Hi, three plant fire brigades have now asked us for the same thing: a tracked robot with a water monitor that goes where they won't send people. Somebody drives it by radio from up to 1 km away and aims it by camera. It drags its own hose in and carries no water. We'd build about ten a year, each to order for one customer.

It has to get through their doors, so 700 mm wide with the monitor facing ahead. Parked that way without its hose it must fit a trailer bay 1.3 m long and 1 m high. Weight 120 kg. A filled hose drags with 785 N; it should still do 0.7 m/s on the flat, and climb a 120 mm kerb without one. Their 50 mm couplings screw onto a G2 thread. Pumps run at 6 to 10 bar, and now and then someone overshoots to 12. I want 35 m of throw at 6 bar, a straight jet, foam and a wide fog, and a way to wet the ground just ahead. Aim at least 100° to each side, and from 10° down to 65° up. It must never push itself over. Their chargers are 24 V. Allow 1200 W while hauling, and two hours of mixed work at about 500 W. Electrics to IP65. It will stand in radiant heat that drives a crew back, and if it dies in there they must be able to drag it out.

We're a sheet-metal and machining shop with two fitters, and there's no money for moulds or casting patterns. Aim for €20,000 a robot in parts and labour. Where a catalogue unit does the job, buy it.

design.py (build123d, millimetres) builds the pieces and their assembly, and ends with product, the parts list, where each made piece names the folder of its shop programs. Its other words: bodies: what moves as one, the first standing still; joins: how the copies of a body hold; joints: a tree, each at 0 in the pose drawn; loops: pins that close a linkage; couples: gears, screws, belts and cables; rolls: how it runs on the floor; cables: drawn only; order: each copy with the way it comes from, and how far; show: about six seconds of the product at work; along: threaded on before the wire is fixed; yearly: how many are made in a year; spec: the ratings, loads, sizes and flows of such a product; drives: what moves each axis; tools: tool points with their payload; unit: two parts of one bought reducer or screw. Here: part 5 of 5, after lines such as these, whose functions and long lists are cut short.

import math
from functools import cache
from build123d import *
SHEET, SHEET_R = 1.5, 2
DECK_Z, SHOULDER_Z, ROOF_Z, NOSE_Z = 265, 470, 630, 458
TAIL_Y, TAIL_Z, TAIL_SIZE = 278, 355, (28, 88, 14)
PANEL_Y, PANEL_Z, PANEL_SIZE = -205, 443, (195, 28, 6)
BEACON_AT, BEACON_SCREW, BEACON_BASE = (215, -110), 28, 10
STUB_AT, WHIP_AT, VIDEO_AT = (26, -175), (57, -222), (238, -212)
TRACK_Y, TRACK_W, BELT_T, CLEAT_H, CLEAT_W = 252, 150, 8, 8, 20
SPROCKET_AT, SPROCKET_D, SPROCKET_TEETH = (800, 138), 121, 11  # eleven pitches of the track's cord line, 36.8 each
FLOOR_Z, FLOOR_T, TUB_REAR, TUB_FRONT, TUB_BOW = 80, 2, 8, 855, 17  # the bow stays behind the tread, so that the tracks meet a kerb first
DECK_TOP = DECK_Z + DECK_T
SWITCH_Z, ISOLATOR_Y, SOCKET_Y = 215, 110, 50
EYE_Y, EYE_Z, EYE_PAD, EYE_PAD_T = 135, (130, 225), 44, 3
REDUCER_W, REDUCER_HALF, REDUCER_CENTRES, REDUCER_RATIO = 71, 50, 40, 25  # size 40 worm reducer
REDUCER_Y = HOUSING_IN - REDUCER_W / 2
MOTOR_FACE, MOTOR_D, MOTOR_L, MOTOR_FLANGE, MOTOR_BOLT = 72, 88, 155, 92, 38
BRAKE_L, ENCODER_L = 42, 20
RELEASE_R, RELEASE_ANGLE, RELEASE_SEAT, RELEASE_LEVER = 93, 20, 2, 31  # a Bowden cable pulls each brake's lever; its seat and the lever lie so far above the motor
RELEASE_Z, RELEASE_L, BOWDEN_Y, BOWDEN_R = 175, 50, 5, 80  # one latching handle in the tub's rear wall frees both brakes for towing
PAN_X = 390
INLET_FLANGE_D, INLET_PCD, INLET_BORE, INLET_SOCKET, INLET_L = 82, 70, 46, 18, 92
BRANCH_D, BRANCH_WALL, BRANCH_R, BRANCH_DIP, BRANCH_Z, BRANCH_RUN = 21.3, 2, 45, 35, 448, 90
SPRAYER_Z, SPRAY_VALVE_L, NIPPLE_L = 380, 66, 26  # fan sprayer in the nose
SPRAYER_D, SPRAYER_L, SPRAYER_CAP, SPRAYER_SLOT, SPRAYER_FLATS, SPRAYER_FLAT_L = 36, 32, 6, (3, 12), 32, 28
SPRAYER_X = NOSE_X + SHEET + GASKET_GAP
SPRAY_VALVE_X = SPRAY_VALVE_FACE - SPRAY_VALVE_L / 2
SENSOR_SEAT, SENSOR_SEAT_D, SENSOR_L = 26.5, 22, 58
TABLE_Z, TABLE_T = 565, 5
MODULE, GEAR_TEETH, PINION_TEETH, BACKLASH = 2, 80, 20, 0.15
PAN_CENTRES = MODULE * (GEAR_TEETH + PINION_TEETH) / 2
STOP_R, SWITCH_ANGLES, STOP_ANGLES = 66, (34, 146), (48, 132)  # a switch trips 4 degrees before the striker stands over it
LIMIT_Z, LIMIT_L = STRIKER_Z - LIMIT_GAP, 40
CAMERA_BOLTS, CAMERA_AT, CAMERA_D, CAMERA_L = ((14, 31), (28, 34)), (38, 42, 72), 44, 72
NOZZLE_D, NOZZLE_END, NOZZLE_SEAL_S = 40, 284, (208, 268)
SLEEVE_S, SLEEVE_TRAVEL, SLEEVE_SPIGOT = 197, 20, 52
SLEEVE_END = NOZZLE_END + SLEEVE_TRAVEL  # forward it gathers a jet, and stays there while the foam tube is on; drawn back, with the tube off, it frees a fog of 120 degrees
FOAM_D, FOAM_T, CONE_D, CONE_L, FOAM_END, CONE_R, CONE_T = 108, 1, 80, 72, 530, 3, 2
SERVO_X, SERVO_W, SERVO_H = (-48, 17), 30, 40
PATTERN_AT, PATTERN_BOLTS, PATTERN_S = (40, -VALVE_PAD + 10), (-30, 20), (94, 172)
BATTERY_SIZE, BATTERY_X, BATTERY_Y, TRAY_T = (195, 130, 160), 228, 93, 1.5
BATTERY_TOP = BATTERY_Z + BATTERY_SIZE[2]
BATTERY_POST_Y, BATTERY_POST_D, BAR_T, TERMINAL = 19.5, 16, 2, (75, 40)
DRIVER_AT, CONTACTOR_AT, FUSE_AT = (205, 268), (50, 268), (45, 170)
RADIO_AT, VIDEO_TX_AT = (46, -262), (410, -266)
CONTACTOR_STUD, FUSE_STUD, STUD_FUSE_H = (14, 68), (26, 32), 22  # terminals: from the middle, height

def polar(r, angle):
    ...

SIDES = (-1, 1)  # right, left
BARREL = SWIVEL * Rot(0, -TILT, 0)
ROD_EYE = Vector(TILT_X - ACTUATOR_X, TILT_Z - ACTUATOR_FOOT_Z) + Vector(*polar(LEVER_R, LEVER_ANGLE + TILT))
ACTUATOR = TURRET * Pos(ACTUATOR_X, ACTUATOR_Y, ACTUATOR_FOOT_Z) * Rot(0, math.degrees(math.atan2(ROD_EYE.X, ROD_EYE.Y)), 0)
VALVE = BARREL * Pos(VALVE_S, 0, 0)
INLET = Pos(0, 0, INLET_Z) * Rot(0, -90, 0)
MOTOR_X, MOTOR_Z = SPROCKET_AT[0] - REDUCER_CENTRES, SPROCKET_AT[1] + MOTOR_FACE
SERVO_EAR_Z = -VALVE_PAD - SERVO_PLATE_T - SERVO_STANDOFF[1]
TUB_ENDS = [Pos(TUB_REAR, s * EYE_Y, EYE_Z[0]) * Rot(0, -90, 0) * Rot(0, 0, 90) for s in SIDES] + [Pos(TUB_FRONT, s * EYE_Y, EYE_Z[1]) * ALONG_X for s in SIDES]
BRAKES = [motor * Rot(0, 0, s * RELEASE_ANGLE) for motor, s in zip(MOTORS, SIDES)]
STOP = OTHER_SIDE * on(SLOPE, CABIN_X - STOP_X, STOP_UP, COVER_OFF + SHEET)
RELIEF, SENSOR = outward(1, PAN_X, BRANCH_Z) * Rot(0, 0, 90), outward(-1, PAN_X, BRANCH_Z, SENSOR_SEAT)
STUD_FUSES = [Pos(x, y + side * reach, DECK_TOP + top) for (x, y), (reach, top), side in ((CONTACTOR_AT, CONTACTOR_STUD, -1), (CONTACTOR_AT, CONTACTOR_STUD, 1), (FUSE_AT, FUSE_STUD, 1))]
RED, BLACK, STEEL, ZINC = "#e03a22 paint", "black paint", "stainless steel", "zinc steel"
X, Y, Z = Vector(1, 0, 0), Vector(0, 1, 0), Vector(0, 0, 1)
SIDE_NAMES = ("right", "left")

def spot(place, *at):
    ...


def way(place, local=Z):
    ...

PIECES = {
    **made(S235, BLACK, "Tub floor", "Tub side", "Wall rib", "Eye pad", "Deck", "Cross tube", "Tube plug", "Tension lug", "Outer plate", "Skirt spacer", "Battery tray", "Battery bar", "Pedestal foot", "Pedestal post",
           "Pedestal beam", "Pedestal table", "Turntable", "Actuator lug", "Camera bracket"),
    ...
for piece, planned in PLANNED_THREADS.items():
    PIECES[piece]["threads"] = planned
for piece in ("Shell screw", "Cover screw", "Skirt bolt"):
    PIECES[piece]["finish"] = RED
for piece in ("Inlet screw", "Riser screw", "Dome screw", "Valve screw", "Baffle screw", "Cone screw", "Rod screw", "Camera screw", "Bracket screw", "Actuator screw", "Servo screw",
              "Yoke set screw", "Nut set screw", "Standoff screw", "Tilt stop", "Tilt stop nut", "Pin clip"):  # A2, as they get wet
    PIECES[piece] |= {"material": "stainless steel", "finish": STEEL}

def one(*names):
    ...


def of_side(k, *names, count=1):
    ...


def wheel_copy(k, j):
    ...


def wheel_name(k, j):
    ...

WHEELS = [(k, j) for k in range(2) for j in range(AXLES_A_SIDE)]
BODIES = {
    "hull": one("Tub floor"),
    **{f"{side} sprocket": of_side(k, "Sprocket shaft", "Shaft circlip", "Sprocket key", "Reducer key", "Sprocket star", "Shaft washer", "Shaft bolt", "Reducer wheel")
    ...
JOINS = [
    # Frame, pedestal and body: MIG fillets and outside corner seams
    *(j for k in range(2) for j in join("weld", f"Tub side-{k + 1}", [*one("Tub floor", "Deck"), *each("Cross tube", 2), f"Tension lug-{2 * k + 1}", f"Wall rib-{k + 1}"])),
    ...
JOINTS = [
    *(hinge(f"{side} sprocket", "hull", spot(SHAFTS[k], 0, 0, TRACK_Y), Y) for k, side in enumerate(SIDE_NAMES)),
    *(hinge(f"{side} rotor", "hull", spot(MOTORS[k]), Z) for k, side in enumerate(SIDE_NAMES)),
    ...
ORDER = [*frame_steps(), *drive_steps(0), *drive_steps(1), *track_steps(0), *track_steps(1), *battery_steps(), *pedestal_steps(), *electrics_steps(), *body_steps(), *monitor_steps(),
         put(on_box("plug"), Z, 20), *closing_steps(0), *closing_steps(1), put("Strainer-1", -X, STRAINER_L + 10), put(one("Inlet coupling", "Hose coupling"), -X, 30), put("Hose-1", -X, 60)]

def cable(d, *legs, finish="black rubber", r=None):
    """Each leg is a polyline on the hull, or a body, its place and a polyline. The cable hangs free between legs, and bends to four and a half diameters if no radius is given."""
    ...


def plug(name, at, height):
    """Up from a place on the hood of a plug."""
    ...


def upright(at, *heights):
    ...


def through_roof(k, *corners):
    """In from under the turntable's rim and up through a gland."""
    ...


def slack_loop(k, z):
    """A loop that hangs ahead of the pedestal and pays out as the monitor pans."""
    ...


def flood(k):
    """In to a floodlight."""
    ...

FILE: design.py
def bowden(k):
    """From the release handle, between the packs and up to the seat on a brake; the bare wire goes on to its lever."""
    seat, top, lever = (spot(BRAKES[k], -RELEASE_R, 0, MOTOR_L + z) for z in (RELEASE_SEAT, RELEASE_SEAT + 5, RELEASE_LEVER))
    return [cable(5, [*((x, SIDES[k] * BOWDEN_Y, RELEASE_Z) for x in (TUB_REAR + RELEASE_L, PAN_X)), (*seat[:2], RELEASE_Z), seat], r=BOWDEN_R), cable(1.5, [top, lever], finish=STEEL)]


RED_LEAD = "red rubber"
POST_Z, FUSE_Z, STUD_Z, RAIL_Z = BATTERY_TOP + 6.5, DECK_TOP + 27, DECK_TOP + 61, DECK_TOP + 32  # heights of the terminals
REAR_POST, FRONT_POST, POST_OFF = BATTERY_X - TERMINAL[0], BATTERY_X + TERMINAL[0], BATTERY_Y - TERMINAL[1]
DRIVER_SIDE, DRIVER_TOP, RADIO_TOP, MOTOR_BOX = DRIVER_AT[1] - 44, DECK_TOP + 38, DECK_TOP + 36, (MOTOR_X - MOTOR_D / 2 - 14, MOTOR_Z + MOTOR_L - 26)
BRAKE_Z, ENCODER_Z, ANTENNA_Z = MOTOR_Z + MOTOR_L + BRAKE_L, MOTOR_Z + MOTOR_L + BRAKE_L + ENCODER_L, ROOF_Z - 12
BATTERY_FUSE, DRIVE_FUSE, CHARGE_FUSE = (spot(fuse, 0, 0, STUD_FUSE_H) for fuse in STUD_FUSES)
SWITCH_AT = [(PAN_X + x, y) for x, y in (polar(STOP_R, a) for a in SWITCH_ANGLES)]


def motor_lead(k):
    """Lead k of four from the driver: two to the right motor, two to the left. They run beside the hatch, so that the batteries lift out."""
    start, z, y = (205 + 15 * k, DRIVER_SIDE + 11), 372 - 10 * k, SIDES[k // 2] * REDUCER_Y + 8 * SIDES[k % 2]
    across = [(520 + 12 * k, start[1], z), (520 + 12 * k, y, z), (590, y, z)] if k < 2 else [(520 + 20 * k, start[1], z), (580 + 10 * k, y + 30, z)]
    return cable(6, [*upright(start, DRIVER_TOP, z), *across, (655, y, MOTOR_BOX[1]), (MOTOR_BOX[0], y, MOTOR_BOX[1])], finish=("black rubber", RED_LEAD)[k % 2])


# Rails. Each thin lead has its fuse on the stud that it starts from
#   Battery, 25.6 V, 80 A, 160 A peak: two packs in series, 80 A fuse, isolator; 16 mm2 leads. The charging lead leaves the 80 A fuse through a 10 A stud fuse.
#   Drive rail, 25.6 V, 70 A peak: behind the contactor; the traction driver is set to draw 64 A at most, so that all loads together stay under the packs' 80 A. The processor reads its current and voltage, and slows the tracks to hold the total at 1200 W.
#   Board, standing rail, 25.6 V, 8 A: a 10 A stud fuse on the contactor's input, 2 x 1 mm2; for converters and sprayer valve and, each through a resettable fuse, lamps, servo, limit switches and the stop loop.
#   Board, switched rail, 25.6 V, 7.5 A peak: a 10 A stud fuse on the contactor's output, 1.5 mm2; for pan, tilt and pattern. It has a surge diode, and a diode back to the standing rail.
#   Stop loop, 25.6 V, 1.9 A: through the stop button to the contactor's coil and both brake coils, so that the button itself drops all three. The processor reads it.
#   12 V, 2 A, converter on the board: transceiver, video transmitter and, through it, the camera.
#   5 V, 1 A, converter on the board: the processor alone. Every converter bears the 29.2 V of a battery on charge.
#   5 V for the field, 1 A, converter on the board: encoders, pressure sensor, status panel. A shorted lead leaves the processor running.
# At a stop or with the radio link lost the processor shuts the nozzle valve, whose servo keeps its supply; a lost link also drops contactor and brakes. Over 10 bar it warns the operator and turns the nozzle valve part shut, to hold the slit at 10 bar.
# The limit switches are inductive: they sense the striker's point 1 above them, and nothing presses them. Each gives 25.6 V while it is clear, so a dead switch or lead reads as the limit.
# Every signal that leaves the box has a series resistor and a 5.1 V clamp, and bears a short to 25.6 V.
# Plugs. Body and monitor come off with their leads once theirs are pulled
#   Supply, 8 ways: both rails, the contactor's coil, and minus and the serial line from the traction driver.
#   Monitor, 14 ways: tilt actuator, servo, pattern actuator.
#   Body, 23 ways: stop button, status panel and five lamps, each on a lead of its own.
#   Hull, 35 ways: transceiver, video transmitter, limit switches, pressure sensor, brakes and encoders, sprayer valve, pan motor.
# Loads
#   Track motors, 28 A, 60 A peak: the traction driver's two channels, on 6 mm2 leads; the board commands it over a serial line.
#   Brakes, 0.85 A, and encoders: a MOSFET and an input each.
#   Pan motor, tilt actuator, pattern actuator, sprayer valve: a DRV8871 each, limited to 2.45, 1.94, 0.5 and 0.5 A. Pan and tilt are cut off when their encoders stand still.
#   Servo, 2.5 A: a pulse output. Pan limit switches and pressure sensor: an input each. Floodlights, beacon, tail lamps: a MOSFET each.
# The harness is tied to the pedestal and the deck; the ties are left off
CABLES = [
    cable(8, [(FRONT_POST, s * (POST_OFF - 8), POST_Z) for s in SIDES], finish=RED_LEAD),  # pack to pack
    cable(8, [(REAR_POST - 8, POST_OFF, POST_Z), (122, POST_OFF, POST_Z), (86, 80, FUSE_Z), (FUSE_AT[0] + 5, FUSE_AT[1] - 31, FUSE_Z)], finish=RED_LEAD),  # plus to fuse
    cable(8, [(FUSE_AT[0] + 7, FUSE_AT[1] + 26, FUSE_Z), (118, FUSE_AT[1] + 26, FUSE_Z), *upright((118, ISOLATOR_Y + 12), FUSE_Z, SWITCH_Z), (62, ISOLATOR_Y + 12, SWITCH_Z)], finish=RED_LEAD),  # fuse to isolator
    cable(8, [(62, ISOLATOR_Y - 14, SWITCH_Z), *upright((102, ISOLATOR_Y - 14), SWITCH_Z, STUD_Z), (102, CONTACTOR_AT[1] - 14, STUD_Z), (CONTACTOR_AT[0] + 7, CONTACTOR_AT[1] - 14, STUD_Z)],
          finish=RED_LEAD),  # isolator to contactor
    cable(8, [(CONTACTOR_AT[0] + 7, CONTACTOR_AT[1] + 14, STUD_Z), (100, CONTACTOR_AT[1] + 14, STUD_Z), *upright((160, DRIVER_SIDE + 11), 368, DRIVER_TOP)], finish=RED_LEAD),  # contactor to driver
    cable(8, [(REAR_POST, 8 - POST_OFF, POST_Z), (REAR_POST, -10, POST_Z), (180, 50, RAIL_Z), (180, DRIVER_SIDE, RAIL_Z)]),  # minus to driver
    *(motor_lead(k) for k in range(4)),
    cable(4, [(32, SOCKET_Y + 5, SWITCH_Z), (50, SOCKET_Y + 5, SWITCH_Z), *upright((92, SOCKET_Y - 8), SWITCH_Z, 348), (*CHARGE_FUSE[:2], 348), CHARGE_FUSE], finish=RED_LEAD),  # charging
    cable(4, [(32, SOCKET_Y - 5, SWITCH_Z), (45, SOCKET_Y - 5, SWITCH_Z), (108, -20, SWITCH_Z), (115, -POST_OFF, POST_Z), (REAR_POST - 8, -POST_OFF, POST_Z)]),

    *bowden(0), *bowden(1),
    cable(4, [*(spot(TUB_ENDS[0], 0, 0, z) for z in (45.5, 78)), (-240, 0, EYE_Z[0]), *(spot(TUB_ENDS[1], 0, 0, z) for z in (78, 45.5))], finish=STEEL),  # bridle of the steel tow rope; its hooks and the 60 m behind it are left off

    cable(5, [*plug("Supply", (-7, -5), 386), (BATTERY_FUSE[0], -190, 386), (*BATTERY_FUSE[:2], 386), BATTERY_FUSE], finish=RED_LEAD),
    cable(3, [*plug("Supply", (-7, 5), 392), (DRIVE_FUSE[0], -180, 392), (*DRIVE_FUSE[:2], 392), DRIVE_FUSE], finish=RED_LEAD),
    cable(4, [*plug("Supply", (0, 0), 400), (68, -170, 400), *upright((CONTACTOR_AT[0] + 18, CONTACTOR_AT[1]), 400, DECK_TOP + 54)]),  # coil
    cable(6, [*plug("Supply", (7, 4), 410), (80, -160, 410), (80, 200, 410), *upright((190, DRIVER_SIDE + 11), 410, DRIVER_TOP)]),

    cable(4, [*plug("Body", (-16, -6), 400), (60, -310, 400), (30, -TAIL_Y, TAIL_Z), (-SHEET, -TAIL_Y, TAIL_Z)]),
    cable(4, [*plug("Body", (-16, 6), 410), (20, -262, 410), *upright((20, TAIL_Y), 410, TAIL_Z), (-SHEET, TAIL_Y, TAIL_Z)]),
    cable(4, [*plug("Body", (-6, 6), PANEL_Z), (80, PANEL_Y, PANEL_Z), (-SHEET, PANEL_Y, PANEL_Z)]),
    cable(5, [*plug("Body", (4, 6), 440), (179, -120, 440), (120, 60, 440), (220, 200, 440), spot(STOP, 0, 0, -90), spot(STOP, 0, 0, -42)]),  # slack enough to set the cover down
    cable(4, [*plug("Body", (14, 6), 470), *upright(BEACON_AT, 585, ROOF_Z)]),
    cable(4, [*plug("Body", (14, -6), 458), (600, -270, 458), *flood(0)]),
    cable(4, [*plug("Body", (4, -6), 468), (560, -262, 468), (640, -130, 490), *flood(1)]),

    cable(5, [*plug("Hull", (-25, 0), 386), (190, -264, 386), *upright((RADIO_AT[0] + 16, RADIO_AT[1]), 386, DECK_TOP + 28)]),
    cable(6, [*plug("Hull", (-18, 6), 450), (245, -130, 450), (345, -80, 450), (345, 190, 450), *upright((PAN_X + 4, PAN_CENTRES + 148), 450, TABLE_Z - 45)]),
    cable(4, [*plug("Hull", (-10, 6), 412), (245, -140, 412), *upright(SWITCH_AT[1], 412, LIMIT_Z - LIMIT_L)]),
    cable(4, [*plug("Hull", (12, 6), 425), (320, -215, 425), (440, -140, 425), *upright(SWITCH_AT[0], 425, LIMIT_Z - LIMIT_L)]),
    cable(4, [*plug("Hull", (2, 6), 434), (PAN_X, -240, BRANCH_Z), spot(SENSOR, 0, 0, SENSOR_L)]),
    cable(5, [*plug("Hull", (-10, -6), 444), (560, -305, 444), (640, 0, 430), (SPRAY_VALVE_X - 44, 0, 430)]),
    *(cable(6, [*plug("Hull", (14 - 12 * k, -6), z), (480 - 10 * k, -298 + 8 * k, z), (540 - 10 * k, -200, z), (540 - 10 * k, s * REDUCER_Y, z), (600, s * REDUCER_Y, BRAKE_Z - 20), (MOTOR_X - 39, s * REDUCER_Y, BRAKE_Z - 20)])
      for k, (s, z) in enumerate(zip(SIDES, (400, 412)))),
    *(cable(3, [*upright((MOTOR_X - 31, s * REDUCER_Y), BRAKE_Z, ENCODER_Z + 16), *upright((MOTOR_X, s * REDUCER_Y), ENCODER_Z + 16, ENCODER_Z)]) for s in SIDES),  # brake to encoder
    cable(4, [*plug("Hull", (24, 6), 382), *upright((VIDEO_TX_AT[0] - 16, VIDEO_TX_AT[1]), 382, DECK_TOP + 28)]),
    cable(3, [*upright((RADIO_AT[0], RADIO_AT[1] + 22), RADIO_TOP, 480), *upright(STUB_AT, 570, ANTENNA_Z)]),  # coaxial
    cable(3, [*upright((RADIO_AT[0], RADIO_AT[1] - 22), RADIO_TOP, 480), *upright(WHIP_AT, 570, ANTENNA_Z)]),
    cable(3, [*upright((VIDEO_TX_AT[0], VIDEO_TX_AT[1] + 22), RADIO_TOP, 480), *upright(VIDEO_AT, 570, ANTENNA_Z)]),

    # To the monitor, each with a slack loop under the roof; their glass-fibre sleeves are left off
    cable(5, [*plug("Monitor", (-7, 0), 606), (251, 60, 606), (190, 100, 606), (190, 190, 606), (262, 190, 606)], through_roof(3, 80, (-86, 116, 80), (-52, 116, 64)), ("actuator", ACTUATOR, [(-22, 36, 28), (-18, 36, 28)])),
    cable(4, [*plug("Monitor", (2, 0), 590), *slack_loop(0, 590)], through_roof(0, 46, (100, 24, 46), (128, 44, 14), (172, 44, 14), (186, 10, 30)),
          ("barrel", VALVE, [(SERVO_X[0] - back, 0, SERVO_EAR_Z - SERVO_H + 10) for back in (12, 0)])),
    cable(4, [*plug("Monitor", (10, 0), 578), *slack_loop(1, 578)], through_roof(1, 105), ("barrel", BARREL, [(-8, PATTERN_AT[0], -26), (14, PATTERN_AT[0], -26), (42, PATTERN_AT[0], -58), (72, *PATTERN_AT), (PATTERN_S[0], *PATTERN_AT)])),
    cable(4, [*upright((VIDEO_TX_AT[0], VIDEO_TX_AT[1] - 22), RADIO_TOP, 345), *upright((VIDEO_TX_AT[0], -260), 390, 500), (470, -235, 566), *slack_loop(2, 566)], through_roof(2, 175, (-4, 44, 230), (40, 44, 230)),
          ("barrel", BARREL, [(CAMERA_AT[0] - CAMERA_L / 2 - back, *CAMERA_AT[1:]) for back in (16, 0)])),
]
product = {
    "name": "RUPR-1 tracked firefighting robot",
    "yearly": 10,
    "pieces": PIECES,
    "bodies": BODIES,
    "joins": JOINS,
    "joints": JOINTS,
    "loops": [{"between": ["actuator rod", "barrel"], "at": spot(ACTUATOR, 0, 0, ROD_EYE.length), "axis": way(ACTUATOR, Y)}],
    "couples": [
        *({"follows": f"{side} rotor", "drive": f"{side} sprocket", "ratio": REDUCER_RATIO, "between": of_side(k, "Reducer worm", "Reducer wheel"), "unit": True} for k, side in enumerate(SIDE_NAMES)),
        *({"follows": wheel_name(k, j), "drive": f"{SIDE_NAMES[k]} sprocket", "between": [wheel_copy(k, j), f"Sprocket star-{k + 1}"], "belt": f"Track-{k + 1}"} for k, j in WHEELS),
        {"follows": "pan pinion", "drive": "pan", "ratio": -GEAR_TEETH / PINION_TEETH, "between": one("Pan pinion", "Pan gear")},
    ],
    "drives": [
        # 1.75 Nm x 25 x 0.74; 120 rpm is 0.81 m/s. Both pull 990 N, against 785 of hose, 130 of rolling and 23 of tow rope
        *({"joint": f"{side} sprocket", "by": of_side(k, "Motor stator", "Motor rotor"), "rated": 32, "peak": 66, "speed": 720, "brake": True} for k, side in enumerate(SIDE_NAMES)),
        # Pan, tilt and pattern have no brake: their worm and screws lock themselves
        {"joint": "pan", "by": one("Pan gearmotor", "Pan motor shaft"), "rated": 45, "peak": 70, "speed": 12, "brake": True},
        # 1500 N on a lever arm of 29 at both ends of the swing
        {"joint": "tilt", "by": one("Tilt actuator", "Tilt actuator rod"), "rated": 38, "peak": 43, "speed": 9, "brake": True},
        {"joint": "pattern", "by": one("Pattern actuator", "Pattern actuator rod"), "rated": 200, "peak": 300, "speed": 6, "brake": True},
        # The ball breaks away at 12 Nm under 10 bar
        {"joint": "nozzle valve", "by": one("Servo", "Servo shaft"), "rated": 16, "peak": 22, "speed": 60},
        {"joint": "sprayer valve", "by": one("Sprayer valve", "Sprayer valve ball"), "rated": 5, "peak": 6, "speed": 18},
    ],
    "tools": [{"on": "Foam tube-1", "at": spot(BARREL, FOAM_END, 0, 0), "payload_kg": 1.5}],  # water and foam in the barrel
    "rolls": {"along": [1, 0, 0], "wheels": []},
    "cables": CABLES,
    "order": ORDER,
    "show": [
        {"move": {"roll": 600, **{f"{side} sprocket": round(math.degrees(600 / (SPROCKET_D / 2 + BELT_T / 2))) for side in SIDE_NAMES}}, "seconds": 1.5},
        {"move": {"pan": -80, "tilt": 35}, "seconds": 1.5},
        {"move": {"sprayer valve": 90, "pan": 60, "tilt": -10}, "seconds": 1.5},
        {"move": {"pan": 0, "tilt": 0, "nozzle valve": 90, "sprayer valve": 0}, "seconds": 1},
        {"move": {"pattern": -SLEEVE_TRAVEL}, "seconds": 0.7},
    ],
    # IP65 is that of the control box and of each electric unit with its plugs and boots; the hull only sheds spray, and drains
    # Two hours are of mixed work at 500 W; 1200 W is the long pull of a filled hose
    "spec": {
        "size": [None, 700, None], "grams": 120000, "volts": 24, "watts": 1200, "ip": 65, "run_hours": 2,
        "mates": [["Inlet stub-1", "G2"]],
        "flows": [
            {"of": "water", "bar": 10, "in": spot(INLET, 0, 0, INLET_L - 5), "out": spot(BARREL, SLEEVE_END - 5, 0, 0), "open": {"nozzle valve": 0}, "shut": {"nozzle valve": 90}},
            {"of": "water", "bar": 10, "in": spot(INLET, 0, 0, INLET_L - 5), "out": [SPRAYER_X + SPRAYER_L - 2, 0, SPRAYER_Z], "open": {"sprayer valve": 90}, "shut": {"sprayer valve": 0}},
        ],
        "loads": [
            {"in": "Main pipe-1", "bar": 12},  # with the relief valve wide open
            {"on": "Nozzle body-1", "newtons": 520, "way": way(BARREL, -X), "at": spot(BARREL, NOZZLE_END, 0, 0)},  # a surge, too short to tip it; steady recoil is held to 440
            {"on": "Inlet stub-1", "newtons": 785, "way": [-1, 0, 0], "at": spot(INLET, 0, 0, INLET_L)},  # drag of the hose
        ],
    },
}
